**Hand-over after the customer visit: heavy handling robot**

The customer builds handling equipment and sells it through dealers, who install and service it in foundries, press shops and palletising halls. They need a floor-mounted six-axis robot arm for 225 kg with a reach of 2702 mm to the wrist centre. Volume is 1,500 a year. It is a middle-priced product: cost matters, but a stopped line costs the user more.

**Work**
- The load's centre lies up to 500 mm out from the wrist centre and 250 mm off the tool axis.
- The arm turns a half turn each way from straight ahead. A half turn at full reach and load takes 3 s at most.
- Three shifts. Loads are held at full stretch under power for a few seconds only.
- Repeatability ±0.3 mm.

**Room and site**
- At most 700 mm wide across the arm, because robots stand side by side, and at most 1,100 kg for the dealers' trucks.
- Dust and splashes: IP54.

**Must fit**
- The customer's grippers: a tool face with six M10 on a 125 mm circle, six M10 on a 92 mm circle and a 63 H7 centring recess.
- Existing floor plates. From the swivel axis, x forward: M20 anchors at (−250, ±210), (−210, ±210), (210, ±210) and (250, ±160); 20 mm dowels at (230, −185) and (−230, 185).
- The customer's cabinet: six 400 V servo channels, 24 V for brakes, leads ending in size 24B connectors.

**Safety**
- A loaded arm stays up when power fails, in any position.
- If the swivel runs away at full speed with full load, it must be caught mechanically within 20° past its range. Damaged parts may be replaced afterwards.

**Service**
- Dealers change motors on site and want three kinds on the shelf at most.

The maker is a machine builder with an iron foundry. It can't grind or lap gear teeth.

The designer's answer:

## What the load asks of each joint

The payload weighs 225 × 9.81 = 2,207 N. For a first budget I take 230 kg for the lower arm, 210 kg for elbow and forearm, and 90 kg for the wrist.

- **Shoulder, full reach forward:** the wrist is 2.38 m from the axis and the load 0.5 m further. Load 6,350 N m plus links about 6,100 gives about 12,500 N m.
- **Elbow, stretched level:** 2,207 × (1.26 + 0.5) plus about 1,700 for the links gives about 5,600 N m.
- **Roll and bend:** the load's centre is √(500² + 250²) = 559 mm away, so 1,230 N m. The wrist's own weight comes on top and must still be added up against the 1,372 rated.
- **Tool axis:** 2,207 × 0.25 = 550 N m.
- **Swivel:** inertia is about 3,800 kg m², of which the load gives 225 × 3.2² = 2,300. A half turn in 3 s with a top speed of 120°/s leaves 1.5 s to reach speed: 1.4 rad/s², or about 5,300 N m.

## Reach from two links

The shoulder stands 325 mm ahead of the swivel axis and 650 mm up. The lower arm is 1,150 mm long. The wrist lies 1,225 mm forward of the elbow and 300 mm above it, 1,261 mm in a straight line. With the arm 76° forward, reach is 325 + 1,150 sin 76° + 1,261 = 2,702 mm.

## Three choices that shape the arm

| Choice | Option | Result |
|---|---|---|
| Carrying the shoulder's 12,500 N m | Motor alone | Over twice the 5,700 N m that the drive gives continuously |
| | Counterweight on a 0.5 m lever | 11,000 / (9.81 × 0.5) = 2,240 kg, twice the whole mass limit |
| | **Gas spring beside the arm** | About 11,000 N m at full reach |
| Place of the wrist motors | At the wrist | 34 kg moved 1.15 m outward: 380 N m more on a loaded elbow |
| | **At the elbow, with concentric shafts** | With the forearm level, their centre is only about 80 mm ahead of the elbow axis |
| Swivel stop | Fixed post | The 72 mm dog alone takes 17° out of the turn |
| | **Swinging lever** | A full half turn each way |

The spring's pivots are 761 mm apart at full forward lean, where its line passes 255 mm from the shoulder. An estimated 43 kN × 0.255 m gives 11,000 N m. With no load at the same reach, the motor holds about 5,000 N m against it, and more with the forearm folded; whether that passes the 5,700 rated is still to be calculated.

## Drives: two motors, six reducers

S, L and U share a 4.5 kW motor (28.6 N m rated, 72 peak). R, B and T share a 1.8 kW one (11.5 and 28.7). Dealers therefore stock two kinds. Cycloidal reducers carry the joints on their own bearings.

| Axis | Ratio | Needed, N m | Rated / peak, N m | Motor at top speed |
|---|---|---|---|---|
| S | 166 | 5,300 for acceleration | 3,100 / 7,800 | 3,320 rpm |
| L | 236 | 1,500 at full forward reach, about 4,200 at 30° forward, 6,900 backward, after the spring | 5,700 / 14,400 | 3,820 rpm |
| U | 207 | 5,600 | 5,000 / 12,600 | 3,970 rpm |
| R | 145 | 1,230 for the load alone | 1,372 / 3,400 | 3,500 rpm |
| B | 145 | 1,230 for the load alone | 1,372 / 3,300 | 3,500 rpm |
| T | 87 | 550 | 735 / 1,900 | 3,200 rpm |

L's worst loaded case is backward. Leaning 60° back with the forearm stretched behind, it needs about 11,500 N m and the spring gives only some 4,600. The remaining 6,900 is above rated torque and below peak.

## Gears that needn't be ground

The reducers stand last in each drive, so they divide the backlash of the gears before them. On S, 0.25 mm at the centre gear's 140 mm radius, divided by 35.6, is 0.14 mm at full reach. The shop can therefore hob spur teeth and mill straight mitre teeth, then case-harden and phosphate them. Wrist shafts see at most 28.7 × 53/37 = 41 N m.

Three wheels at the elbow ride on one another's bearings and drive three concentric shafts. Mitre gears turn the B and T drives through the wrist. Three spur gears carry T past the bend axis. A shim behind each mitre gear sets its mesh.

## Catching a runaway swivel

A dog on the turning head swings a 30 mm steel lever against a polyurethane buffer on a lug of the base. At full speed, with the load's centre 500 mm out, the axis carries 3,800 × 2.09² / 2 = 8.3 kJ. The lever crushes the buffer and bends over its edge while the brake helps. By 19° past the range, where the dog would slip off, I estimate that lever and buffer take 5.5 to 8.5 kJ and the brake 3.9 more. Without the brake, the lower figure isn't enough. A fault that holds it open may leave the motor pushing too, 7,800 × 0.33 = 2.6 kJ more, and the spinning rotor and centre gear bring about 0.3 and 0.4 kJ. So before release lever and buffer must be strengthened to take 11.6 kJ alone, and dog, bush, lug, swivel bearings and floor anchors worked out for the harder blow. The lug may already see 420 kN, so the base must yield rather than crack: ductile iron.

## Pieces, materials and processes

| Pieces | Material | Process and what it asks |
|---|---|---|
| Base, turning head, lower arm, elbow casing, wrist base and body, spring ends | Ductile iron | Sand casting round cores; draft, mostly 1.2°; seats machined |
| Forearm, round cover, gear cover | Aluminium A356 | Sand casting; hardened washers under screw heads |
| Spur and mitre gears | 16MnCr5 | Turned; hobbed or milled; hardened, seats ground |
| Long shafts | Hardened shaft steel | Cut from ground stock; milled key seats |
| Pivot pins, stop bush | 42CrMo4 | Turned |
| Stop lever | S355 | Plasma-cut, eye bored |
| Cartridges, pinion housing, spacers, idler pin, tool flange | C45 | Turned |
| Motor plate, cable tube, bearing holder, spring caps | Aluminium 6061 | Turned |
| Brackets, rail, hood | S355 | Laser-cut, bent where needed |
| Base covers | S235 | Laser-cut |

At 1,500 a year, patterns and drilling jigs pay for themselves. The forearm is aluminium because its weight hangs on both elbow and shoulder. Its tube is Ø164 with a 10 mm wall: 3,200 N m / 176,000 mm³ = 18 MPa at rest. Hard stops, notches and fatigue have to be worked out before release.

Motors, reducers, spring, bearings, seals, buffers and connectors are bought.

## Leads through the turning joints

Two 24B connectors sit on the rear plate. In the base the leads lie in a free loop of at least 1.03 m, so a half turn twists them by 175° a metre at most. They rise through a 74 mm tube in the swivel reducer. A 58 mm sleeve then climbs a rail beside the arm and crosses the elbow axis, where it only bends.

## Assembly and service

Build from the floor up: base, swivel reducer, head, shoulder, lower arm, elbow. The three wrist wheels are pressed together on a bench, where tools reach the bearings' outer rings, and slide into the casing as a set. The wrist motors, forearm and wrist follow, then the spring, which is charged once it is in place, and the harness.

Each motor comes out with its pinion or input gear after four screws and its plugs. That removes the joint's brake, so the link must first be secured, on L against the spring's push as well as against weight. A sling can't hold L down, so the service manual has this step: with the arm slung, empty the spring at its filling valve, and only then loosen L's motor. Once the new motor is bolted in, charge the spring with nitrogen again. For U a sling is enough. Gauge holes restore the zero.

## Check against the brief

| Target | Verdict |
|---|---|
| 225 kg, centre 500 / 250 mm out | Motors within peak torque everywhere. At full stretch U, and L leaning back, exceed rated torque; R and B with the wrist's weight, and L without load, still to be checked against theirs; motor heating and the reducers' tilting loads to be tested |
| Three shifts | Life not shown; reducers, bearings, gears and spring seals to be calculated from the customer's work cycle |
| Reach 2702 mm | Met |
| Half turn each way | Met, ±180° |
| Half turn in 3 s | About 2.5 s calculated at S's peak torque, which is above its rated torque; to be tested |
| Repeatability ±0.3 mm | To be tested |
| Width 700 mm | Met: 276 + 349 = 625 mm |
| Mass 1,100 kg | Budgeted at 1,000 kg; to be weighed |
| IP54 | Joints sealed; to be tested |
| Tool face, floor plate, cabinet | Met in fit: six M10 each on 125 and 92 mm, 63 H7 recess; eight 22 mm anchor holes and two 20 H7 dowel holes as listed; two 24B connectors. The customer must confirm contact layout and channel currents, the latter against the motor supplier's rated and peak figures; whether cabinet and encoders can give the safety-rated limits for L and U is still to be settled |
| Stays up without power | Met: L's brake holds 72 × 236 = 17,000 N m, more than 12,500 even with the gas lost; the others hold 14,900 at U, 2,800 at R and B, and 1,700 at T |
| Runaway caught within 20° | Not yet met: within 19° by estimate with the brake's help, not assured if the brake fails; stronger stop to be tested with the brake open and the motor pushing |
| Three motor kinds at most | Met: two |
| Middle price at 1,500 a year | Not costed; needs suppliers' prices and the foundry's costs before release |

The model doesn't have these changes yet: it still has the weaker swivel stop, with the parts around it not yet worked out for the harder blow, and it lacks the safety-rated limits for L and U.

Trade-offs I accept:
- After a runaway the lever and buffer are scrap, and the base's seats need inspection.
- L and U buffers hold the drives' peak torque, but not a full-speed blow. The wrist has no end stops. These axes rely on the controller and brakes. Before the first loaded run, the cabinet must therefore have safety-rated limits for L and U, settled with the customer, that brake a loaded arm before it meets the buffers, which may cost speed near the ends.
- Unground gears will be louder at top speed.

design.py (build123d, millimetres) builds the pieces and their assembly, and ends with product, the parts list, where each made piece names the folder of its shop programs. Part 1 of 6:

FILE: design.py
"""Six-axis handling robot: 225 kg payload, 2702 mm reach, gas spring beside a one-sided lower arm."""

import math
from functools import cache
from typing import NamedTuple

from build123d import *


X, Y, Z = Vector(1, 0, 0), Vector(0, 1, 0), Vector(0, 0, 1)

# ---------------------------------------------------------------- workshop standards
DRAFT = 1.2
FIT = 0.04  # off a pilot or a sliding seat
TIGHT = 0.02  # on a pressed seat
SLIDING = 0.06  # D10, on the width of a keyway in which a key slides
RUNNING_GAP = 1.5  # between machined faces of two links
LEAD_IN = 0.8
POINT = 0.3  # a drill's point, in diameters
PITCH = {3: 0.5, 4: 0.7, 5: 0.8, 6: 1, 8: 1.25, 10: 1.5, 12: 1.75, 14: 2, 16: 2, 20: 2.5}
TAP_DRILL = {3: 2.5, 4: 3.3, 5: 4.2, 6: 5, 8: 6.8, 10: 8.5, 12: 10.2, 14: 12, 16: 14, 20: 17.5}
CLEARANCE = {3: 3.4, 4: 4.5, 5: 5.5, 6: 6.6, 8: 9, 10: 11, 12: 13.5, 14: 15.5, 16: 17.5}
COUNTERBORE = {4: 8, 5: 10, 6: 11, 8: 15, 10: 18, 12: 20, 14: 24}
CAP_HEAD = {3: (5.5, 2.5), 4: (7, 3), 5: (8.5, 4), 6: (10, 5), 8: (13, 6), 10: (16, 8), 12: (18, 10), 14: (21, 12), 16: (24, 14)}  # ISO 4762: head, key


def ground_seat(d):
    """H7 for a pilot of over 100 mm, in iron: milled, then ground."""
    return d + FIT


def turned_seat(d):
    """H8, in light alloy."""
    return d + 2 * FIT


def facing(way, x=0, y=0, z=0):
    """A place at x, y, z whose own z points along way."""
    return Plane((x, y, z), x_dir=Y if abs(way.X) > 0.5 else X, z_dir=way).location


def polar(r, angle):
    return r * math.cos(math.radians(angle)), r * math.sin(math.radians(angle))


def circle_of(count, d, start=0):
    return tuple(polar(d / 2, start + 360 * k / count) for k in range(count))


def groups_of(count, d, step, middles):
    return tuple(polar(d / 2, middle + step * (k - (count - 1) / 2)) for middle in middles for k in range(count))


def corners_of(x, y):
    return (x, y), (-x, y), (-x, -y), (x, -y)


CENTRE = ((0, 0),)


def about(x, y, half_x, half_y, r):
    return x - half_x, x + half_x, y - half_y, y + half_y, r


class Holes(NamedTuple):
    """Equal holes, entered at z = 0 of at, along its -z. Kinds: drilled, tapped, reamed, pinned (reamed to the bottom, in a jig), sunk (flat floor), bored (a seat with a lead-in; cored: as cast). fine: a pitch other than the coarse one."""

    kind: str
    at: Location
    d: float
    depth: float
    spots: tuple = CENTRE
    cored: float = 0
    fine: float = 0

    @property
    def places(self):
        return [self.at * Pos(*spot) for spot in self.spots]

    @property
    def pitch(self):
        return self.fine or PITCH.get(self.d, 0)

    @property
    def pilot(self):
        return {"tapped": self.d - self.fine if self.fine else TAP_DRILL.get(self.d), "reamed": self.d - 0.5, "pinned": self.d - 0.5, "drilled": self.d}[self.kind]

    @property
    def pilot_depth(self):
        return self.depth + {"tapped": 2 * self.pitch, "reamed": 1}.get(self.kind, 0)

    def within(self, place):
        return self._replace(at=place.inverse() * self.at)


class Bolts(NamedTuple):
    """A set of cap screws: their heads bear on z = 0 of at, and the thread is met grip below."""

    at: Location
    spots: tuple
    d: int
    length: int
    grip: float

    @property
    def places(self):
        return [self.at * Pos(*spot) for spot in self.spots]

    def within(self, place):
        return self._replace(at=place.inverse() * self.at)

    @property
    def seats(self):
        """The same set, from the faces under its plain washers."""
        t = PLAIN_WASHER[self.d][2]
        return self._replace(at=self.at * Pos(0, 0, -t), grip=self.grip - t)

    def clear(self):
        return Holes("drilled", self.at, CLEARANCE[self.d], self.grip + 0.5, self.spots)

    def sunk(self, depth, d=None):
        return Holes("sunk", self.at * Pos(0, 0, depth), d or COUNTERBORE[self.d], depth, self.spots)

    def tap(self):
        return Holes("tapped", self.at * Pos(0, 0, -self.grip), self.d, math.ceil(self.length - self.grip + 1.5 * PITCH[self.d]), self.spots)


def on_washers(seat, spots, d, length, grip):
    """Cap screws whose plain washers lie on z = 0 of seat."""
    t = PLAIN_WASHER[d][2]
    return Bolts(seat * Pos(0, 0, t), spots, d, length, grip + t)


class Dowels(NamedTuple):
    """Diamond pins in H7 holes that clock a piloted joint: the p6 shank of each is pressed in below the face z = 0 of at, and its head stands above, relieved toward the pilot."""

    at: Location
    spots: tuple
    d: int
    length: int

    @property
    def places(self):
        return [self.at * Pos(x, y, -self.length / 2) * Rot(0, 0, math.degrees(math.atan2(y, x))) for x, y in self.spots]

    def below(self):
        return Holes("pinned", self.at, self.d, self.length / 2 + 1, self.spots)

    def above(self, place):
        return self.below()._replace(at=self.at * Rot(180, 0, 0), spots=tuple((x, -y) for x, y in self.spots)).within(place)


class Gear(NamedTuple):
    module: float
    teeth: int

    @property
    def r(self):
        return self.module * self.teeth / 2

    @property
    def tip(self):
        return self.r + self.module

    @property
    def root(self):
        return self.r - 1.25 * self.module


class Key(NamedTuple):
    """DIN 6885 feather key with round ends: width, height, length, and its depth in the shaft; angles: where its copies stand round the shaft."""

    w: int
    h: int
    length: int
    sunk: float
    angles: tuple = (0,)

    def reach(self, d):
        return d / 2 - self.sunk + self.h + 0.3

    @property
    def sliding(self):
        return self._replace(w=self.w + SLIDING)


class Strip(NamedTuple):
    """A bent strip: the corners (x, z) of its underside from the origin on, thickness, width along y, its place on its link, and a notch (x0, x1, y0, y1, radius) in its first leg."""

    path: list
    t: float
    width: float
    at: Location
    notch: tuple = ()


class Bearing(NamedTuple):
    name: str
    d: int
    outside: int
    w: int
    grams: int

    @property
    def journal(self):
        """k5."""
        return self.d + TIGHT / 2

    @property
    def housing(self):
        """M6."""
        return self.outside - TIGHT / 2


class Ring(NamedTuple):
    """An O-ring in a face, squeezed by a quarter: bore, cord, and its ISO 3601 groove."""

    d: int
    cord: float = 3
    w: float = 4
    depth: float = 2.3

    @property
    def r(self):
        return (self.d + self.cord) / 2


class Reducer(NamedTuple):
    """A two-stage cycloidal unit. z = 0 is its output face; the case's flange lies nose behind it."""

    carrier: int
    body: int
    flange: int
    pilot: int
    nose: int
    flange_t: int
    pilot_t: int
    length: int
    bore: int
    ratio: float
    discs: tuple = ()  # where the cycloid discs lie behind the carrier, drawn with the case
    bearing: Bearing = None  # two of them carry its input, where no motor's shaft does
    rows: tuple = ()  # how far behind the output face these begin
    race: int = 0  # how far behind it the joint's first row of balls runs, where that lies past the ends of the carrier's threads

    @property
    def seat(self):
        return self.nose + self.flange_t


def eased(profile, size=0.5):
    """A turned profile (r, z), counter-clockwise, with a chamfer on each square outer corner."""
    out = []
    for a, p, b in zip(profile[-1:] + profile[:-1], profile, profile[1:] + profile[:1]):
        u, v = Vector(*p[:2]) - Vector(*a[:2]), Vector(*b[:2]) - Vector(*p[:2])
        if len(p) > 2 or p[0] == 0 or u.cross(v).Z < 0.99 * u.length * v.length or min(u.length, v.length) < 2.4 * size:
            out.append(p)
        else:
            out += [tuple(Vector(*p) - u.normalized() * size)[:2], tuple(Vector(*p) + v.normalized() * size)[:2]]
    return out


def stepped(outside, inside=None, size=0.5):
    """A turned profile from steps (diameter, from z, to z), in rising z; inside likewise, with diameter 0 where it is solid."""
    inside = inside or [(0, outside[0][1], outside[-1][2])]
    points = [(d / 2, z) for d, *ends in outside for z in ends] + [(d / 2, z) for d, *ends in inside[::-1] for z in ends[::-1]]
    return eased([p for p, q in zip(points, points[1:] + points[:1]) if p != q], size)


def ring_groove(d, z0, z1, at, cord):
    """The steps of a pilot with an ISO 3601 groove that starts at z = at."""
    return [(d, z0, at), (d - 1.6 * cord, at, at + 4 / 3 * cord), (d, at + 4 / 3 * cord, z1)]


# ---------------------------------------------------------------- links and pose
SHOULDER_X, SHOULDER_Z = 325, 650
ARM_LENGTH, FOREARM_Z, FOREARM_LENGTH, WRIST_LENGTH = 1150, 300, 1225, 250
POSE = {"S": 0, "L": -41.4, "U": 24.8, "R": 0, "B": 68.7, "T": 90}
RANGE = {"S": (-180, 180), "L": (-60, 76), "U": (-90, 86), "R": (-360, 360), "B": (-125, 125), "T": (-360, 360)}
PAYLOAD = 225

# ---------------------------------------------------------------- bought units
MAIN_MOTOR = dict(square=180, flange=18, spigot=114.3, circle=200, screw=12, body=176, frame=168, length=214, cap=92, shaft=35, reach=79, end_screw=10, key=Key(10, 8, 56, 5), ring=Ring(120), plug=(40, 100))  # 180 servo flange
WRIST_MOTOR = dict(square=130, flange=12, spigot=110, circle=145, screw=8, body=126, frame=165, length=208, cap=88, shaft=22, reach=48, end_screw=8, key=Key(6, 6, 32, 3.5), ring=Ring(115), plug=(28, 78))  # 130 servo flange
SHAFT_SHOULDER, SPIGOT_T = 7, 3
SOCKET_T, SIGNAL_PLUG = 12, (16, 40)  # a plug is its thread and the length of its tail
CASE_SETBACK = 4  # of a reducer's case behind its output face
CROSS_BEARING = Bearing("angular contact ball bearing 7004", 20, 42, 12, 70)
S_REDUCER = Reducer(370, 414, 464, 400, 50, 35, 20, 127, 111, 35.6)
L_REDUCER = Reducer(253, 284, 325, 284, 30, 30, 15, 72, 51, 236, (74, 106))
U_REDUCER = L_REDUCER._replace(ratio=207)
R_REDUCER = Reducer(172, 190, 222, 180, 49, 18, 12, 85, 61, 101, bearing=Bearing("deep groove ball bearing 6812", 60, 78, 10, 105), rows=(40, 69), race=30)
B_REDUCER = Reducer(156, 190, 244, 170, 62, 23, 6, 95, 31, 101, bearing=Bearing("angular contact ball bearing 7006", 30, 55, 13, 115), rows=(7, 72))
T_REDUCER = Reducer(150, 162, 212, 130, 46, 12, 5, 63, 21, 61, bearing=CROSS_BEARING, rows=(14, 48), race=26)
CARRIER_RING = {"S": Ring(302), "L": Ring(240), "U": Ring(118), "R": Ring(125), "B": Ring(145), "T": Ring(60)}  # each between the grease and the open air
CASE_RING = {"B": Ring(180), "T": Ring(155)}
CENTRE_BEARING = Bearing("deep groove ball bearing 6820", 100, 125, 13, 310)
SLEEVE_BEARING = Bearing("deep groove ball bearing 6822", 110, 140, 16, 500)
PIVOT_BEARING = Bearing("double row roller bearing NNF5010", 50, 80, 40, 740)
SUPPORT_BEARING = Bearing("deep groove ball bearing 6911 C3", 55, 80, 13, 185)
SHAFT_BEARING = Bearing("deep groove ball bearing 6912 C3", 60, 85, 13, 195)
WHEEL_BEARING = Bearing("sealed ball bearing 6805-2RS C3", 25, 37, 7, 22)
HUB_BEARING = Bearing("sealed ball bearing 6809-2RS C3", 45, 58, 7, 40)
PINION_BEARING = Bearing("angular contact ball bearing 7910", 50, 72, 12, 135)
NEEDLE_BEARING = Bearing("needle and ball bearing NKIA5905", 25, 42, 23, 130)
TAIL_BEARING = Bearing("deep groove ball bearing 6805", 25, 37, 7, 22)
FORK_BEARING = Bearing("sealed ball bearing 6816-2RS", 80, 100, 10, 150)
IDLER_BEARING = Bearing("double row angular contact ball bearing 3203", 17, 40, 17.5, 96)
INPUT_SEAL, SHAFT_SEAL, FORK_SEAL = (50, 72, 12), (45, 62, 8), (80, 90, 5)  # shaft, bore, width
CORD = 3  # of the O-rings on pilots, squeezed by a fifth
LARGE_DOWEL, SMALL_DOWEL = (10, 24), (6, 14)
DOWEL_GRIP, DOWEL_PLAY, DIAMOND = 0.02, 0.06, (0.8, 1.3)  # a dowel's shank over its size and its head under it; the diagonals of the head's diamond in diameters, which leave two lands of a fifth
PLAIN_WASHER = {5: (5.3, 10, 1), 6: (6.4, 12, 1.6), 8: (8.4, 16, 1.6), 10: (10.5, 20, 2)}  # ISO 7089, 300 HV, under heads that bear on light alloy: bore, outside, thickness
PIPE_PLUG, GREASE_WAY = (10, 1, 8), 6  # DIN 906 M10 x 1: thread, pitch, length; its taper seals, and the narrow way beneath keeps it out of the gears
PAD_W, PAD_T, PAD_PLATE, PAD_LENGTH = 28, 20, {"S": 8, "L": 4}, {"S": 60, "L": 80}  # buffer rail, polyurethane bonded to steel
PAD_SCREW_X = {"S": 12, "L": 28}  # from its middle
BUFFER_D, BUFFER_T, BUFFER_STUD = 63, 25, (10, 20)  # round polyurethane buffer on a steel plate with a stud

# ---------------------------------------------------------------- gears
# A mesh has room for 0.34 mm of radial error on S and 0.27 mm in the wrist, of which the quench and the seats' play take 0.16 and 0.21 at most.
BACKLASH = 0.1
SHIM_T, SHIMS = 0.5, {20: 28, 25: 35, 30: 42, 50: 62}  # DIN 988, bore and outside; one behind each mitre gear, picked at assembly to set backlash and contact
SWIVEL_PINION, CENTRE_GEAR = Gear(2.5, 24), Gear(2.5, 112)
WRIST_PINION, WRIST_WHEEL = Gear(2, 37), Gear(2, 53)  # the reducers do nearly all the reducing, so shafts, keys and mitres see 41 N m at most
FORK_GEAR, IDLER = Gear(2, 28), Gear(2, 32)
LARGE_MITRE, SMALL_MITRE = Gear(3, 25), Gear(2.5, 20)
MITRE_FACE = {LARGE_MITRE: 14, SMALL_MITRE: 11}
CENTRE_KEY, TUBE_KEY, BAR_KEY = Key(14, 6, 26, 3.5), Key(8, 5, 20, 3), Key(5, 5, 32, 3)
CROSS_KEY = Key(6, 6, 16, 3.5, (0, 180))
LONG_TUBE_KEY, LONG_BAR_KEY = TUBE_KEY._replace(length=40), BAR_KEY._replace(length=50)  # where a shaft slides in its socket

# ---------------------------------------------------------------- base; origin on the floor, on axis S
BASE_REAR, BASE_FRONT, BASE_HALF, BASE_WALL = -450, 290, 250, 14
SOLE_Z, FOOT_Z, BOX_Z, NECK_Z, DRUM_Z = 8, 38, 245, 188, 227
BOX_FRONT, NECK_HALF, NOSE_X, NOSE_HALF, DRUM_R = -296, 168, 268, 136, 240
FOOT = [(BASE_REAR, -BASE_HALF, 4), (BASE_FRONT, -BASE_HALF, 30), (BASE_FRONT, -140, 25), (272, -112, 25), (272, 112, 25), (BASE_FRONT, 140, 25), (BASE_FRONT, BASE_HALF, 30), (BASE_REAR, BASE_HALF, 4)]
COVE = ((-0.5, 10), (2, 4), (7, 0.5), (14, -1.5))  # between foot and wall: height, width
SOLE_PADS = [(-325, -195, 95, 246), (125, 272, 120, 246)]  # x from, to; y from, to; on both sides
RISER_X = -243
STOP_LUG = [(-337, 91, 8), (-312, 130, -10), (-258, 150, 10), (-322, 148, 12), (-394, 123, 12), (-379, 81, 12)]
# The hardened lever puts 260 kN on the dog (120 MPa of bending at its fillet, 65 of shear), 420 kN on the lug and 220 kN on the bush, so the base is of ductile iron.
# Lever and buffer are renewed after such a blow.
STOP_LUG_Z, STOP_X, STOP_SEAT_Z, STOP_BOSS_D, STOP_SWING = (BOX_Z - 10, 295), -400, 265, 76, 24.5
STOP_LEVER, STOP_LEVER_T, STOP_JOURNAL = [(0, 0, 36), (166, 0, 20)], 30, 50
STOP_FLANK = STOP_SWING - math.degrees(math.asin((STOP_LEVER[0][2] - STOP_LEVER[1][2]) / STOP_LEVER[1][0]))
SWIVEL_PADS = [Pos(STOP_X, 0, STOP_SEAT_Z + STOP_LEVER_T / 2) * Rot(0, 0, side * STOP_FLANK) * facing(-side * Y, 65, side * (STOP_LEVER[0][2] + PAD_T)) for side in (1, -1)]
STOP_LUG_T, STOP_SCREW_PAD = 72, 17  # from a buffer's seat to the round pads under its screws' heads
STOP_PLINTH, STOP_PLINTH_Z = [(STOP_X, 0, 44), (-384, -112, 12), (-316, -142, 10), (-316, 142, 10), (-384, 112, 12)], STOP_SEAT_Z - 4  # ties the lugs to the boss, under the lever
STOP_BEAM, STOP_BEAM_Z = (-360, -320, -190, 190), 160  # under both lugs
STOP_SPIGOT = (45, 60)  # carries the lever's blow into the base
RIB_ANGLES, RIB_R, RIB_T = (45, 90, 135, 225, 270, 315), 184, 16
DRUM_RIB, DRUM_RIB_D = polar(226, -112), 52
REAR_OPENING = (222, 36, 217)  # half width, from z, to z
ANCHOR_SPOTS = tuple((x, side * y) for x, y in ((-250, 210), (-210, 210), (210, 210), (250, 160)) for side in (1, -1))
DOWEL_SPOTS = ((230, -185), (-230, 185))
PLATE_T, COVER_T = 4, 2
PLATE_Z = (SOLE_Z + BOX_Z) / 2
PLATE_AT = facing(-X, BASE_REAR, 0, PLATE_Z)  # its x is the robot's y, its y points down
PLATE_HALF = (244, 116)
HATCH_Y, HATCH_HALF, HATCH_RIM = -92, (134, 96), 20
PLATE_SCREWS = Bolts(PLATE_AT * Pos(0, 0, PLATE_T), (*corners_of(233, 104), *corners_of(78, 104), (233, 0), (-233, 0)), 6, 12, PLATE_T)
HATCH_SCREWS = Bolts(PLATE_AT * Pos(HATCH_Y, 0, PLATE_T + COVER_T), (*corners_of(122, 86), *corners_of(41, 86), *corners_of(122, 29)), 4, 6, COVER_T)
# Two housings of size 24B, six modules each; the wiring needs a second one
SOCKET_SPOTS, SOCKET_FLANGE, SOCKET_WINDOW, MODULE = ((122, 22), (188, 22)), (43, 140), (35, 112), (34.2, 14.65)
SOCKETS = [PLATE_AT * Pos(*spot, PLATE_T) for spot in SOCKET_SPOTS]
SOCKET_SCREWS = Bolts(Pos(0, 0, 5), corners_of(16, 65), 4, 10, 5)
USER_SPOT, AIR_SPOTS, USER_D, AIR_HOLE = (74, -48), ((152, -72), (116, -72)), 30, 17
AIR_D, AIR_PITCH = 16.662, 1.337  # 3/8 pipe thread, ISO 7 and ISO 228
BOARD_HALF, BOARD_T, STANDOFF, BATTERY_SOCKET, CELL_SPOT = (45, 30), 1.6, 10, (28, 0), (-38, 0)
BOARD_AT = PLATE_AT * Pos(HATCH_Y, 0, PLATE_T - STANDOFF) * Rot(180, 0, 0)
BOARD_SCREWS = Bolts(BOARD_AT * Pos(0, 0, BOARD_T), corners_of(40, 25), 3, 8, BOARD_T)
SOLE_OPENING_R, BELLY_R = 216, 230
BELLY_SCREWS = Bolts(facing(-Z, z=SOLE_Z - COVER_T), circle_of(12, 446, 15), 5, 10, COVER_T)
# A clamp squeezes a rubber grip round the leads. From there they lie in a loop, 1.03 to 1.2 m to the cable seal, so a half turn of S twists them 175 degrees a metre at most
CLAMP_AT, CLAMP_D, CLAMP_SPAN, GRIP_LENGTH = Pos(-285, 52, SOLE_Z + BASE_WALL) * Rot(0, 0, 60), 72, 50, 50
SLACK_LOOP = [(-9, 36, 117), (28, 83, 64), (100, 94, 40), (163, 51, 42), (171, -35, 45), (105, -104, 48), (43, -138, 47), (-33, -144, 47), (-95, -112, 51), (-146, -55, 57), (-201, 2, 61)]
EARTH_AT = Pos(-370, 20, SOLE_Z + BASE_WALL)
STUD_SPOTS = [(CLAMP_AT * Pos(side * CLAMP_SPAN, 0)).position for side in (1, -1)] + [EARTH_AT.position]
FLOOR_STUDS = Bolts(facing(-Z, z=SOLE_Z), tuple((spot.X, -spot.Y) for spot in STUD_SPOTS), 6, 25, 0)

# ---------------------------------------------------------------- axis S
S_AT = facing(Z, z=DRUM_Z + S_REDUCER.seat)
SWIVEL_Z = S_AT.position.Z
S_MOTOR_ANGLE, S_MOTOR_Z = 194, 463
S_MOTOR_SPOT = polar(SWIVEL_PINION.r + CENTRE_GEAR.r, S_MOTOR_ANGLE)
S_MOTOR_AT = facing(Z, *S_MOTOR_SPOT, S_MOTOR_Z) * Rot(0, 0, 180)
S_CASE_SCREWS = Bolts(facing(Z, z=DRUM_Z + 20), circle_of(20, 442, 9), 14, 40, 20)
S_CARRIER_SCREWS = Bolts(S_AT * facing(-Z, z=-S_REDUCER.length), groups_of(5, 330, 14, [180 - S_MOTOR_ANGLE + k for k in (0, 120, 240)]), 14, 150, S_REDUCER.length)
S_CASE_DOWEL, S_CARRIER_DOWEL = Dowels(facing(Z, z=DRUM_Z), (polar(221, 0),), *LARGE_DOWEL), Dowels(facing(-Z, z=SWIVEL_Z), (polar(168, 240 - S_MOTOR_ANGLE),), *LARGE_DOWEL)
S_OUTLET = facing(Y, 0, S_REDUCER.flange / 2, DRUM_Z + 10)  # grease goes in at the head, and leaves here past the cycloid discs
GEAR_Z, GEAR_W = 322, 28
SUPPORT_Z, SUPPORT_LEDGE_Z = 373, 388  # the bearing that keeps the swivel pinion's load off the motor
SLEEVE_D, SLEEVE_BORE, TUBE_D, TUBE_BORE = 110, 88, 84, 74
GEAR_BORE = SLEEVE_D - 3 * TIGHT  # pressed on warm
ROOF_Z, TUBE_SEAT_Z, TUBE_END_Z, TUBE_PILOT, TUBE_FLANGE = 355, 384, 182, 108, (140, 6)
# The centre gear's sleeve stands with its collar on a bearing in the reducer's carrier; the bearing in the head has 0.3 mm of float under its shoulder
COLLAR_Z, CENTRE_BEARING_Z = SWIVEL_Z - 3, ROOF_Z + 1.7
SLEEVE_BEARING_Z = COLLAR_Z - SLEEVE_BEARING.w
LANES = (((0, 16), 28), ((-16, -14), 16), ((4, -24), 10), ((18, -16), 10), ((26, -2), 10), ((-25, 8), 12))  # place and diameter in the cable tube: power, signals, user, air, air, fieldbus
CABLE_SEAL_Z = (TUBE_SEAT_Z - 30, TUBE_SEAT_Z)  # closes the tube, and grips the leads above their twisting length
TUBE_SCREWS = on_washers(facing(Z, z=TUBE_SEAT_Z + TUBE_FLANGE[1]), circle_of(4, 126, 45), 6, 16, TUBE_FLANGE[1])

# ---------------------------------------------------------------- turning head; origin as the base's
DECK_R, DECK_Z, HUB_R, HUB_BUMP_R, HUB_Z = 240, (322, 356), 208, 47, SWIVEL_Z - CASE_SETBACK + RUNNING_GAP
DECK = [(0, 0, DECK_R), (170, 40, 70), (170, 180, 70), (-150, 160, 90)]  # circles that its outline wraps
GEAR_BOSS = [(0, 340), (170, 340), (162, 374, 10), (74, 374, 3), (71, TUBE_SEAT_Z), (0, TUBE_SEAT_Z)]
PEDESTAL_R, PEDESTAL_TOP = 84, (182, 28)
CHEEK_Y, SHOULDER_R = (68, 165), 178
LOW_PIVOT, PIVOT_R, PIVOT_Y, SPRING_Y = (400, 392), 69, -88, -150
BRIDGE = [(*LOW_PIVOT, PIVOT_R), (300, 480, -50), (160, 400, 22), (160, 345, 22)]
CHEEK = [(*LOW_PIVOT, PIVOT_R), (590, 480, -120), (SHOULDER_X, SHOULDER_Z, SHOULDER_R), (80, 500, -100), *BRIDGE[2:]]
BRIDGE_ROOM = [(*LOW_PIVOT, 46), (208, 371, 21)]
GUSSET = [(-228, 160, 200, 198, 524), (-170, 140, 236, 222, 584), (-95, 124, 256, 222, 654), (10, 120, 261, 204, 728), (120, 120, 258, 182, 792), (210, 120, 240, 168, 812), (300, 120, 208, 160, 815)]  # x; inner side, outer side, the same at the top; top
GUSSET_FLOOR = [(-235, 180), (-170, 155), (-90, 137), (10, 134), (310, 134), (310, 300), (-235, 300)]
GUSSET_ROOM = [(-200, 360, 20), (158, 360, 20), (158, 530, 20), (133, 610, 150), (133, 690, 150), (162, 786, 12), (-82, 640, 280), (-200, 520, 50)]
LIFT_LUG, LIFT_LUG_Y, LIFT_SPOTS = [(328, 760), (426, 760), (426, 855, 8), (328, 855, 8)], (120, 138), ((349, 840), (406, 824))
DOG_X, DOG_R, DOG_Z, DOG_FILLET, DOG_FILLET_Z = 249, 36, STOP_SEAT_Z, 28, STOP_LUG_Z[1] + 2  # round, so the blow doesn't twist it; its fillet begins above lever and lugs
DOG_BACK, DOG_WEB = S_REDUCER.body / 2 + 5, (196, 240, -DOG_R, DOG_R)  # the fillet ends short of the reducer's case, and above that a web ties it to the hub
L_STOPS = ((20, RANGE["L"][1] + 1), (193, RANGE["L"][0] - 1))  # each lug's striking face on the arm, and the angle of L at which it meets its buffer
STOP_BLOCK_R, STOP_BLOCK_Y, STOP_BLOCK_Z = SHOULDER_R + 10, -46, 418  # between the two buffers, under the arm's hub
ARM_SWEEP = [(0, 0, STOP_BLOCK_R), *[(*polar(200, 90 - stop), 168) for _, stop in L_STOPS]]  # the room of the arm's hub and flanks, from stop to stop
CHEEK_FOOT_Y, CHEEK_FILLET = 52, 12  # under that room the cheek has a thicker foot, which blends into its face and into the buffers' seats
BRIDGE_TOP_Z, BRIDGE_FILLET = 420, 30  # where the bridge meets the foot
SHOULDER_PADS = [Pos(SHOULDER_X, 0, SHOULDER_Z) * Rot(0, stop - face, 0) * facing(side * Z, STOP_BLOCK_R + PAD_W / 2, -2, -side * PAD_T) * Rot(0, 0, 90) for (face, stop), side in zip(L_STOPS, (1, -1))]
BRACKET_PAD, BRACKET_PAD_Z = (104, 176, -162, -118), 362
MARK_AT = Rot(0, 0, -48) * facing(X, DECK_R + 3, 0, 340)
DECK_BOSS, DECK_BOSS_D = facing(Z, 196, PIVOT_Y - 14, 396), 38  # takes the shipping bracket
LEAD_HOLE, LEAD_HOLE_D = (60, 480), 70
CHEEK_ROOM = [(226, 449, 24), (416, 467, 16), (420, 476, 14), (SHOULDER_X, SHOULDER_Z, -182), (217, 482, 14)]

# ---------------------------------------------------------------- axis L
L_FACE_Y, L_FLOOR_Y, L_PLATE_Y, L_MOTOR_Y = 71, 93, 115, 135
L_AT = facing(Y, SHOULDER_X, L_FACE_Y, SHOULDER_Z)
L_PLATE_AT = facing(Y, SHOULDER_X, L_PLATE_Y, SHOULDER_Z)
L_MOTOR_AT = facing(Y, SHOULDER_X, L_MOTOR_Y, SHOULDER_Z) * Rot(0, 0, 180)
POSTS = (30, 150, 270)
CARRIER_SPOTS = groups_of(6, 224, 12, POSTS) + groups_of(2, 184, 16, POSTS) + groups_of(1, 144, 0, POSTS)
CASE_CIRCLE, CASE_STEP = 305, 11.25
L_CARRIER_SCREWS = Bolts(facing(Y, SHOULDER_X, L_FLOOR_Y, SHOULDER_Z), CARRIER_SPOTS, 12, 40, L_FLOOR_Y - L_FACE_Y)
L_CARRIER_DOWEL = Dowels(facing(-Y, SHOULDER_X, L_FACE_Y, SHOULDER_Z), (polar(100, POSTS[0]),), *LARGE_DOWEL)
L_PLATE_D, L_PLATE_PILOT = 296, 256
L_PLATE_SCREWS = on_washers(L_PLATE_AT * Pos(0, 0, L_MOTOR_Y - L_PLATE_Y), circle_of(8, 276, 22.5), 10, 40, L_MOTOR_Y - L_PLATE_Y)
INPUT_D, INPUT_LENGTH, OUTLET_R = 50, 142, 108

# ---------------------------------------------------------------- lower arm; origin on axis L, z along the arm
ELBOW_R, ARM_WALL, ARM_HOLLOW = 172, 11, (100, 1075)
ARM_OUT, L_RIM_Y, U_RIM_Y, DISH_Y, ARM_PARTING = -82, 64, 40, -85, -10
ARM = [  # z; half width; outer and inner side; radius of the outer and of the inner edges
    (0, SHOULDER_R, ARM_OUT, L_RIM_Y, 24, 3), (100, 171, ARM_OUT, L_RIM_Y, 24, 3), (200, 160, ARM_OUT, L_RIM_Y, 26, 8), (290, 150, ARM_OUT, 96, 26, 48), (450, 139, ARM_OUT, 96, 26, 56),
    (610, 134, ARM_OUT, 96, 26, 56), (730, 133, ARM_OUT, 54, 26, 36), (810, 135, -86, 40, 32, 28), (900, 139, -116, 26, 72, 16), (975, 144, -134, 36, 104, 5), (1060, 160, -110, U_RIM_Y, 70, 3),
    (ARM_LENGTH, ELBOW_R, -87, U_RIM_Y, 30, 3),
]
DISH, DISH_Z = [(0, 0), (158, 0, 26), (215, 70), (0, 70)], ARM_LENGTH + 22
SIDE_HOLE_Z, SIDE_HOLE_D, CORE_HOLE_Z, CORE_HOLE_D = 390, 112, 860, 80
TOP_PIVOT_Z, TOP_BOSS_R = 722, 84
FRONT_LUG = [polar(150, L_STOPS[0][0]), (*polar(216, L_STOPS[0][0]), 4), (200, 94, 8), (135, 135)]
REAR_LUG = [(-150, 50), (-206, 0, 6), (*polar(216, L_STOPS[1][0]), 4), polar(150, L_STOPS[1][0])]
ARM_LUGS, ARM_LUG_Y = (FRONT_LUG, REAR_LUG), (-42, 38)
ARM_GATE = facing(-X, -213, ARM_PARTING, -23)
ARM_PAD_Z, ARM_PAD_X, STRAP_PAD_X = 915, 142, -142
# One degree past each end of its range the elbow casing lands flat on a buffer: folded, with a pad under its gearbox; raised, with a horn behind its hub.
U_FOLDED, U_RAISED = (Pos(0, 0, ARM_LENGTH) * Rot(0, end + past, 0) for end, past in zip(RANGE["U"][::-1], (1, -1)))
HORN_AT, HORN_R, HORN_Y = Rot(0, -45, 0), 220, (48, 116)  # its face looks along its -x
HORN = [(0, 150), (0, 243, 6), (11, 254, 6), (31, 254, 10), (54, 150)]
HORN_LUG, HORN_LUG_Y = [(-BUFFER_T - 1, 187, 4), (-BUFFER_T - 1, 254, 6), (-105, 295, 10), (-80, 196, 14)], (-30, HORN_Y[1] + 2)  # on the arm, in the horn's frame
ELBOW_BUFFERS = [facing(X, ARM_PAD_X, ARM_PARTING, ARM_PAD_Z), U_RAISED * HORN_AT * facing(X, -BUFFER_T, sum(HORN_Y) / 2, HORN_R)]
STRIKER_AT, STRIKER = U_FOLDED.inverse() * ELBOW_BUFFERS[0] * facing(-Z, z=BUFFER_T), (-45, 60, -35, 35)
L_CASE_SCREWS = Bolts(facing(-Y, y=-66), groups_of(15, CASE_CIRCLE, CASE_STEP, [90]) + groups_of(6, CASE_CIRCLE, CASE_STEP, [270 - 3.5 * CASE_STEP, 270 + 3.5 * CASE_STEP]), 12, 100, 66 + L_FACE_Y - L_REDUCER.seat)
L_CASE_AT, L_SEAT_Y = facing(Y, y=L_FACE_Y), L_FACE_Y - L_REDUCER.seat
L_CASE_DOWEL = Dowels(facing(Y, y=L_SEAT_Y), (polar(CASE_CIRCLE / 2, 180 - CASE_STEP / 2),), *LARGE_DOWEL)
L_POCKET_D, L_POCKET_Y, SKIRT_BORE = 276, -64, 330
U_FACE_Y = -35
U_CARRIER_SCREWS = Bolts(facing(-Y, y=-71, z=ARM_LENGTH), CARRIER_SPOTS, 12, 55, 71 + U_FACE_Y)
U_CARRIER_AT = facing(-Y, y=U_FACE_Y, z=ARM_LENGTH)
U_CARRIER_DOWEL = L_CARRIER_DOWEL._replace(at=facing(Y, y=U_FACE_Y, z=ARM_LENGTH))

# ---------------------------------------------------------------- gas spring and its ends; z along a pivot, outward, x along the spring
PIN_FLANGE, PIN_SPIGOT, PIN_COLLAR = (124, 20), (50, 14), 60
EYE_GAP, EYE_W, EYE_CORE, CAP_T, STUD = 2, 84, 68, 7, (20, 20)
EYE_Y = PIVOT_Y - PIN_FLANGE[1] - EYE_GAP
EYE_AXIS = EYE_Y - SPRING_Y
EYES = {"lower": dict(r=68, neck=82, half=29, circle=116), "upper": dict(r=55, neck=120, half=29, circle=93)}
LOW_PIN_AT, TOP_PIN_AT = facing(-Y, LOW_PIVOT[0], PIVOT_Y, LOW_PIVOT[1]), facing(-Y, y=PIVOT_Y, z=TOP_PIVOT_Z)
PIN_SCREWS = Bolts(Pos(0, 0, 9), circle_of(6, 94), 10, 25, 9)
PIN_END = PIVOT_Y - SPRING_Y + PIVOT_BEARING.w / 2
CYLINDER_D, CYLINDER_BORE, CYLINDER_END, GLAND_T, ROD_D, PISTON_T = 90, 74, 661, 50, 56, 25
SPRING_SPAN = (745, 995)  # between the pivots, at its own stops; the arm's front lug meets its buffer first

# ---------------------------------------------------------------- elbow casing; origin on axis U, x along the forearm
U_AT = facing(-Y, y=U_FACE_Y)
U_SEAT_Y, WEB_Y, U_WALL_Y, U_MOTOR_Y = U_FACE_Y + U_REDUCER.seat, (47, 220), 100, 130
U_MOTOR_AT = facing(Y, y=U_MOTOR_Y) * Rot(0, 0, 180)
U_CASE_SCREWS = Bolts(U_AT * Pos(0, 0, -U_REDUCER.nose), circle_of(24, CASE_CIRCLE, 7.5), 12, 50, U_REDUCER.flange_t)
U_CASE_DOWEL = Dowels(facing(-Y, y=U_SEAT_Y), (polar(CASE_CIRCLE / 2, 0),), *LARGE_DOWEL)
CASING_PARTING = 90
CASING_REAR, CASING_FRONT, CASING_WALL, REAR_WALL, FRONT_WALL = 180, 313, 12, 26, 25
WEB = [(0, 0, ELBOW_R), (142, 122, 170), (282, 326, 30), (212, 326, 30), (122, 215, -60)]
WEB_ROOM = [(110, -76, 10), (288, 36, 150), (288, 172, 14), (210, 172, 20), (110, 96, 10)]
WEB_POCKET, WEB_POCKET_Y = (150, 296, 196, 332, 16), 164
WEB_LUG, WEB_LUG_Y, WEB_BOSS_AT = [(192, -44), (168, -130, 12), (120, -146, 12), (70, -130), (100, -60)], (140, 205), facing(X, 319, 192, 254)
WEB_HOLE, WEB_HOLE_D, MOTOR_WELL_D, U_MOTOR_PAD = (218, 98), 50, 300, 240
CASING_AT = facing(X, z=FOREARM_Z)  # its z runs along the forearm, its x is the robot's y
MOTOR_FLANGE = (-141, 161, -126, 142)
GEARBOX = [(CASING_REAR + 16, -135, 152, -123, 136, 48), (245, -131, 147, -123, 132, 86), (290, -126, 140, -124, 126, 118), (CASING_FRONT, -125, 138, -124, 125, 120)]  # x; y from, to; z from, to; corner
CASING_NECK = [(118, 222, 296, 58, 26), (142, 212, 300, 40, 34), (164, 202, 302, 10, 42), (184, 196, 302, -34, 48), (208, 192, 300, -84, 50)]  # z; x from, to; y from; corner
CASING_PAD_AT = facing(-Y, 292, -132, FOREARM_Z) * Rot(0, 0, 90)
TOP_RIBS, TOP_RIB_Z, TOP_RIB_HALF = (255, 295), 153, (10, 72)
WRIST_MOTOR_ANGLE = {"R": 0, "B": 217, "T": 120}
WRIST_MOTOR_SPOT = {axis: polar(WRIST_PINION.r + WRIST_WHEEL.r, angle) for axis, angle in WRIST_MOTOR_ANGLE.items()}
WRIST_MOTOR_AT = {axis: CASING_AT * facing(-Z, *spot, CASING_REAR) * Rot(0, 0, 0 if axis == "R" else 180) for axis, spot in WRIST_MOTOR_SPOT.items()}
MESH_X, MESH_W = {"T": 209, "B": 236, "R": 267}, 16
HOLDER_D, HOLDER_X, END_FLOAT = 150, (291, CASING_FRONT + 8), 0.3  # the float is that of the three wheels and their bearings

# ---------------------------------------------------------------- forearm and shafts; z along the forearm, from axis U
FOREARM_END, FOREARM_FLANGE = 955, (244, 24)
SCREW_LAND_R, SCREW_LAND_Z = 100, CASING_FRONT + FOREARM_FLANGE[1]  # the flange's front is turned flat from there outward
FOREARM = [(122, CASING_FRONT), (122, SCREW_LAND_Z + 3), (94, SCREW_LAND_Z + 3, 6), (88, 385, 150), (85, 548, 6), (82, 556, 6), (79, 834, 70), (112, 905, 50), (112, FOREARM_END)]
BULKHEAD, BULKHEAD_R = (884, 900), 26  # keeps the roll reducer's grease out of the tube
FOREARM_ROOM = [(70, CASING_FRONT), (70, 335, 5), (75, 350, 20), (72, 556, 200), (69, 838, 60), (90, BULKHEAD[0], 5), (BULKHEAD_R, BULKHEAD[0], 3), (BULKHEAD_R, BULKHEAD[1]), (93, BULKHEAD[1], 5), (87, 925, 10), (87, FOREARM_END)]
FOREARM_PAD, FOREARM_PAD_R = (-14, 56, 347, 446), 95  # y from, to; z from, to
SIDE_PADS = ((868, 100, 10, 36, (-26, 0, 26)), (925, 116, 12, 28, (-19, 19)))  # z, height, half sizes, threads
PAD_WALL = 23  # under the top pad, and under the front side pads, which are cored out to less than the rim that feeds them
FOREARM_SCREWS = on_washers(CASING_AT * Pos(0, 0, SCREW_LAND_Z), groups_of(4, 222, 12, (0, 90, 180, 270)), 10, 40, FOREARM_FLANGE[1])
FOREARM_DOWEL = Dowels(CASING_AT * Pos(0, 0, CASING_FRONT), (polar(111, 45),), *SMALL_DOWEL)
R_FACE = FOREARM_END + R_REDUCER.seat
R_AT = CASING_AT * Pos(0, 0, R_FACE)
R_CASE_SCREWS = Bolts(R_AT * Pos(0, 0, -R_REDUCER.nose), groups_of(4, 206, 14, (0, 90, 180, 270)), 8, 35, R_REDUCER.flange_t)
R_CASE_DOWEL = Dowels(facing(Z, z=FOREARM_END), (polar(103, 225),), *SMALL_DOWEL)
SHAFTS = {"R": (45, 33, MESH_X["R"], R_FACE - 50), "B": (30, 18, MESH_X["B"] + 5, FOREARM_LENGTH - 152), "T": (16, 0, MESH_X["T"] - 10, FOREARM_LENGTH - 44)}  # diameter, bore, from, to
SHAFT_KEYS = {"R": (TUBE_KEY, TUBE_KEY), "B": (TUBE_KEY, LONG_TUBE_KEY), "T": (BAR_KEY, LONG_BAR_KEY)}  # in the wheel, and at the far end
KEY_FROM_END, SHAFT_LEAD_IN = 3, (0.5, 1.8)  # depth and length, 15 degrees; the lip seals go on before the far keys, over a fitting sleeve
FUNNEL = 2  # at the mouths of the two mitre shafts, which pick up the sagging ends of the B and T shafts

# ---------------------------------------------------------------- wrist; origin at the wrist centre
STALK_REAR, STALK_FLANGE, STALK_HALF, BARREL_R = R_FACE - FOREARM_LENGTH, (184, 32), (55, 53), 56
STALK_CONE, B_FACE_Y, DISC_R, DISC_T = (62, -156), -58, 80, 27
STALK_SCREWS = Bolts(facing(X, STALK_REAR + 24), groups_of(3, 152, 14, (0, 90, 180, 270)), 10, 40, 24)

STALK_RIB, STALK_RIB_T = [(50, STALK_REAR + 30), (86, STALK_REAR + 30), (86, STALK_REAR + 36, 4), (54, -138), (50, -138)], 20  # between the groups of screws
R_CARRIER_DOWEL = Dowels(facing(-X, STALK_REAR), (polar(76, 45),), *SMALL_DOWEL)
HOUSING_D, HOUSING_FLANGE, HOUSING_FRONT = 84, (116, 10), -47
HOUSING_AT = facing(-X)
HOUSING_SCREWS = Bolts(facing(-X, STALK_REAR + 7), circle_of(4, 101, 45), 6, 12, 4)
B_AT = facing(Y, y=B_FACE_Y)
B_CARRIER_SCREWS = Bolts(B_AT * facing(-Z, z=-B_REDUCER.length), groups_of(4, 128, 18, (0, 120, 240)), 12, 110, B_REDUCER.length)  # they hold 6300 N m by friction
B_CARRIER_DOWEL = Dowels(facing(-Y, y=B_FACE_Y), (polar(64, 60),), *LARGE_DOWEL)
RING_R, RING_Y = 122, (B_FACE_Y - B_REDUCER.nose, -66)
COVER_Y, COVER_D, COVER_FLANGE_T, DOME_D, DOME_H = B_FACE_Y - B_REDUCER.seat, 248, 12, 188, 38
COVER_AT = facing(-Y, y=COVER_Y)
COVER_SCREWS = Bolts(COVER_AT * Pos(0, 0, COVER_FLANGE_T), circle_of(12, 220, 15) + circle_of(2, 220, 90), 8, 50, COVER_FLANGE_T + B_REDUCER.flange_t)  # their washers lie in spot faces
# Under the cover, eight screws at full torque clamp the reducer's steel flange to the wrist body: 4100 N m by friction at their least preload, against the drive's 3300
B_CASE_SCREWS = Bolts(facing(-Y, y=RING_Y[0] - 10), groups_of(2, 216, 30, (45, 135, 225, 315)), 12, 30, 10)
B_CASE_DOWEL = Dowels(facing(-Y, y=RING_Y[0]), (polar(110, 0),), *SMALL_DOWEL)
CROSS_X, FORK_Y, FORK_FLOOR_Y, GEAR_COVER_T = 112, (58, 100), 76, 14
IDLER_SPOT = (CROSS_X / 2, math.sqrt((FORK_GEAR.r + IDLER.r) ** 2 - (CROSS_X / 2) ** 2))
CARTRIDGE_Y, CARTRIDGE_D = (33, STALK_HALF[0], FORK_FLOOR_Y - 1), (55, FORK_BEARING.d)
CARTRIDGE_SCREWS = Bolts(Pos(0, 0, CARTRIDGE_Y[2] - 6), circle_of(4, 66, 45), 5, 20, CARTRIDGE_Y[2] - 6 - CARTRIDGE_Y[1])
CARTRIDGE_RING = Ring(73, 1.8, 2.5, 1.35)
CROSS_AT = (facing(Y), facing(Y, CROSS_X))
FORK_COLLAR = [(0, 36), (36, 36), (46, 47), (46, FORK_Y[0] + 6), (0, FORK_Y[0] + 6)]  # the wall round the second cartridge's flange
FORK_GEAR_Y = (FORK_FLOOR_Y + 2, FORK_FLOOR_Y + 2 + MESH_W)
IDLER_Y = (FORK_GEAR_Y[0], FORK_GEAR_Y[0] + IDLER_BEARING.w)
FLANGE_T, FLANGE_D, FLANGE_RIM = 27, 180, (186, 10)
T_AT = facing(X, WRIST_LENGTH - FLANGE_T)
NOSE_FRONT, NOSE_REAR, NOSE_SQUARE = WRIST_LENGTH - FLANGE_T - T_REDUCER.seat, 136, (176, 44)
FORK_ARM = [(0, 0, 92), (NOSE_FRONT - 32, -34, 30), (NOSE_FRONT - 32, 34, 30)]
FORK_CHEEK = [(0, 0, 116), (NOSE_FRONT - 46, -36, 30), (NOSE_FRONT - 46, 36, 30)]
FORK_GUSSET = [(-84, NOSE_FRONT - 1, 64), (-107, 144, 50)]  # between ring and nose: y; its front and half height there
FORK_BRIDGE = [(CROSS_X, 0, 37), (NOSE_REAR + 8, -74, 10), (NOSE_REAR + 8, 74, 10)]
GEAR_POCKETS = (((0, 0), 108), (IDLER_SPOT, 76), ((CROSS_X, 0), 82))
COVER_RING, COVER_RING_PATH = Ring(185), [(0, 0, 70), (CROSS_X, 0, 46), (*IDLER_SPOT, 43)]  # circles that it wraps
GEAR_COVER_AT = facing(Y, y=FORK_Y[1])
GEAR_COVER_SCREWS = on_washers(GEAR_COVER_AT * Pos(0, 0, 7), ((-74, 30), (-74, -30), (-4, 80), (-4, -80), (78, 69), (78, -69), (147, 44), (147, -44)), 5, 16, 7)
T_CASE_SCREWS = Bolts(T_AT * Pos(0, 0, -T_REDUCER.nose), groups_of(3, 182, 10, (45, 135, 225, 315)), 8, 25, T_REDUCER.flange_t)
T_CASE_DOWEL, T_CARRIER_DOWEL = Dowels(facing(X, NOSE_FRONT), (polar(87, 64),), *SMALL_DOWEL), Dowels(facing(-Z), (polar(54, 90),), *SMALL_DOWEL)
FLANGE_ARCS, FLANGE_CIRCLE, FLANGE_STEP = (30, 150, 210, 330), 138, 14
FLANGE_SCREWS = Bolts(Pos(0, 0, FLANGE_T - 11), groups_of(3, FLANGE_CIRCLE, FLANGE_STEP, FLANGE_ARCS), 8, 30, FLANGE_T - 11)
TOOL_FACE = Pos(0, 0, FLANGE_T)

# ---------------------------------------------------------------- harness carriers
HARNESS_D, HARNESS_Y, SADDLE_T, SADDLE_W, SADDLE_SPAN = 58, -244, 1.5, 36, 42
STRAP_T, STRAP_W, RAIL_T, BRACKET_T, HOOD_T, MARK_T = 10, 45, 8, 6, 4, 4
RAIL_Y, RAIL_HALF, RAIL_Z, SADDLE_Z, STRAP_Z = -206, 50, (245, 865), (335, 750), 800
SADDLE_EYE = (0, 0, HARNESS_D / 2 + 1)
# The third clamp turns with the elbow casing and points at axis U, so the sleeve crosses that axis and only bends there.
ELBOW_CLAMP_AT, ELBOW_CLAMP_R, ELBOW_CLAMP_HALF = Rot(0, -14, 0), 100, 51
BAR_X, BAR_PAD_Y, BAR_PAD_R = (-ELBOW_CLAMP_HALF, 3), (70, 126), 188  # the bar that brings it over the arm's hub, and its pad on the casing
GUIDE_Y, GUIDE_H = (-110, 60), 106
CASING_SADDLE = Rot(0, -8, 0) * Pos(0, 195, ELBOW_R + 4)  # holds the sleeve's end
SWEEP_Y, HOOD_X, HOOD_Y, BRACKET_X = -252, 100, 10, 172


# ================================================================ features
def wrapped(circles):
    """The outline that runs counter-clockwise round circles (x, y, r); r < 0 makes a hollow curve."""
    tangents = []
    for (x0, y0, r0), (x1, y1, r1) in zip(circles, circles[1:] + circles[:1]):
        way = math.atan2(y1 - y0, x1 - x0) - math.acos((r0 - r1) / math.hypot(x1 - x0, y1 - y0))
        tangents.append([(x + r * math.cos(way), y + r * math.sin(way)) for x, y, r in ((x0, y0, r0), (x1, y1, r1))])
    with BuildSketch() as sketch:
        with BuildLine():
            for (x, y, r), (before, start), (end, after) in zip(circles, tangents[-1:] + tangents[:-1], tangents):
                if math.dist(start, end) > 1e-6:
                    TangentArc(start, end, tangent=Vector(start) - Vector(before))
                Line(end, after)
        make_face()
    return sketch.sketch


def outline(corners):
    """A polygon through corners (x, y) or (x, y, radius)."""
    if sum(p[0] * q[1] - p[1] * q[0] for p, q in zip(corners, corners[1:] + corners[:1])) < 0:
        corners = corners[::-1]
    circles = []
    for a, p, b in zip(corners[-1:] + corners[:-1], corners, corners[1:] + corners[:1]):
        u, v = (Vector(*p[:2]) - Vector(*a[:2])).normalized(), (Vector(*b[:2]) - Vector(*p[:2])).normalized()
        r = math.copysign(p[2], u.cross(v).Z) if len(p) > 2 else 0
        centre = Vector(*p[:2]) + Z.cross(u + v) * (r / (1 + u.dot(v)))
        circles.append((centre.X, centre.Y, r))
    return wrapped(circles)


def oblong(x0, x1, y0, y1, r):
    return outline([(x0, y0, r), (x1, y0, r), (x1, y1, r), (x0, y1, r)])


def cove(r):
    """The section of a fillet between two walls along +x and +y; it reaches into both."""
    return outline([(0, 0, r), (0, r + 2), (-2, r + 2), (-2, -2), (r + 2, -2), (r + 2, 0)])


def disc(d, spots=CENTRE):
    with BuildSketch() as sketch:
        with Locations(*spots):
            Circle(d / 2)
    return sketch.sketch


def slab(sketch, z0, z1, at=Location(), mode=Mode.ADD):
    extrude(at * Pos(0, 0, z0) * sketch, z1 - z0, dir=Plane(at).z_dir, mode=mode)


def spin(profile, at=Location(), mode=Mode.ADD):
    revolve(at * Plane.XZ.location * outline(profile), Axis(at.position, Plane(at).z_dir), mode=mode)


def drafted(sketch, z0, z1, edge=0, at=Location()):
    """A cast body that leans in from z0 to z1, above or below it, with its far rim rounded."""
    with BuildPart() as body:
        extrude(sketch, abs(z1 - z0), dir=Z, taper=DRAFT)
        if edge:
            fillet(body.faces().sort_by(Axis.Z)[-1].edges(), edge)
        if z1 < z0:
            mirror(about=Plane.XY, mode=Mode.REPLACE)
    return at * Pos(0, 0, z0) * body.part


def sideways(sketch, y0, y1, edge=0):
    """The same for an outline (x, z) that is drawn along y."""
    return drafted(sketch, -y0, -y1, edge, facing(-Y))


def flowing(rows, z):
    """The row at z, on curves that pass through the given rows and never overshoot them."""
    k = min(sum(row[0] <= z for row in rows), len(rows) - 1) - 1
    rates = lambda i: [(v - u) / (rows[i + 1][0] - rows[i][0]) for u, v in zip(rows[i], rows[i + 1])] if 0 <= i < len(rows) - 1 else [0] * len(rows[0])
    slopes = [[2 * p * q / (p + q) if p * q > 0 else 0 for p, q in zip(rates(i - 1), rates(i))] for i in (k, k + 1)]
    h = rows[k + 1][0] - rows[k][0]
    t = (z - rows[k][0]) / h
    return [a + t * t * (3 - 2 * t) * (b - a) + h * t * (1 - t) * ((1 - t) * p - t * q) for a, b, p, q in zip(rows[k], rows[k + 1], *slopes)][1:]


def hole_profile(holes):
    r, depth = holes.d / 2, holes.depth
    if holes.kind == "bored":
        return [(0, 0), (0, -depth), (r, -depth), (r, -LEAD_IN), (r + LEAD_IN, 0)]
    if holes.kind == "sunk":
        return [(0, 0), (0, -depth), (r, -depth), (r, 0)]
    pilot = holes.pilot
    step = [] if holes.kind == "drilled" else [(pilot / 2, -z) for z in sorted({holes.pilot_depth, depth}, reverse=True)]
    return [(0, 0), (0, -holes.pilot_depth - POINT * pilot), *step, (r, -depth), (r, 0)]


def drill(*sets):
    for holes in sets:
        with BuildPart() as tool:
            spin(hole_profile(holes))
        add([place * tool.part.solid() for place in holes.places], mode=Mode.SUBTRACT)


def keyway(d, key, z0, z1):
    for angle in key.angles:
        slab(outline([(0, -key.w / 2), (key.reach(d), -key.w / 2), (key.reach(d), key.w / 2), (0, key.w / 2)]), z0, z1, Rot(0, 0, angle), Mode.SUBTRACT)


def ring_seat(ring, at=Location()):
    """In the face z = 0 of at."""
    slab(disc(2 * ring.r + ring.w) - disc(2 * ring.r - ring.w), -ring.depth, 0, at, Mode.SUBTRACT)


def key_place(d, key, z):
    """The floor of a key's seat on the +x side of a shaft; its x runs along the shaft."""
    return Plane((d / 2 - key.sunk, 0, z), x_dir=Z, z_dir=X).location


def key_outline(key):
    ends = (key.length - key.w) / 2
    return wrapped([(ends, 0, key.w / 2), (-ends, 0, key.w / 2)])


def key_seat(d, key, z):
    """P9: the key sits tight."""
    for angle in key.angles:
        slab(key_outline(key._replace(w=key.w - TIGHT)), 0, key.h, Rot(0, 0, angle) * key_place(d, key, z), Mode.SUBTRACT)


def half_gap(gear, r, teeth=None):
    """Half the angle of a tooth gap at radius r, in degrees; 20 degree involute. teeth: the equivalent count of a bevel gear."""
    teeth = teeth or gear.teeth
    pitch, involute = gear.module * teeth / 2, lambda a: math.tan(a) - a
    base = pitch * math.cos(math.radians(20))
    return math.degrees(math.pi / 2 / teeth + BACKLASH * gear.module / 4 / pitch - involute(math.radians(20)) + involute(math.acos(min(base / r, 1))))


def cut_teeth(gear, z0, z1):
    """Hobbed teeth; one stands on +x."""
    radii = (gear.r - 0.9 * gear.module, gear.r, gear.tip + 0.3)
    foot = half_gap(gear, radii[0]) - math.degrees(0.12 * gear.module / gear.root)
    with BuildSketch() as gaps:
        with BuildLine():
            for side in (1, -1):
                ThreePointArc(*[polar(r, side * half_gap(gear, r)) for r in radii])
                Line(polar(radii[0], side * half_gap(gear, radii[0])), polar(gear.root, side * foot))
                Line(polar(radii[2], side * half_gap(gear, radii[2])), (gear.tip + 2, 0))
            Line(polar(gear.root, foot), polar(gear.root, -foot))
        make_face()
    extrude([Pos(0, 0, z0) * Rot(0, 0, 360 * (k + 0.5) / gear.teeth) * gaps.face() for k in range(gear.teeth)], z1 - z0, dir=Z, mode=Mode.SUBTRACT)


def on_cone(gear, along, height):
    """(r, z) on a mitre gear whose apex is the origin: along the pitch cone from the outer end, and above it, as a tooth tapers."""
    cone = gear.r * math.sqrt(2)
    share = 1 - along / cone
    return share * (cone + height) / math.sqrt(2), share * (cone - height) / math.sqrt(2)


def mitre_rim(gear):
    """The turned outline of the toothed rim, from the front face to the back."""
    face, under = MITRE_FACE[gear], -1.6 * gear.module
    return [on_cone(gear, face, under), on_cone(gear, face, gear.module), on_cone(gear, 0, gear.module), on_cone(gear, 0, under)]


def mitre_gap(gear):
    """A gap at the outer end, as points (across, height over the pitch cone): the middle of its round root, then one flank."""
    cone, teeth = gear.r * math.sqrt(2), gear.teeth * math.sqrt(2)
    flank = [polar(cone + h * gear.module, half_gap(gear, cone + h * gear.module, teeth)) for h in (-0.85, 0, 1.2)]
    return [(0, -1.25 * gear.module), *[(across, up - cone) for up, across in flank]]
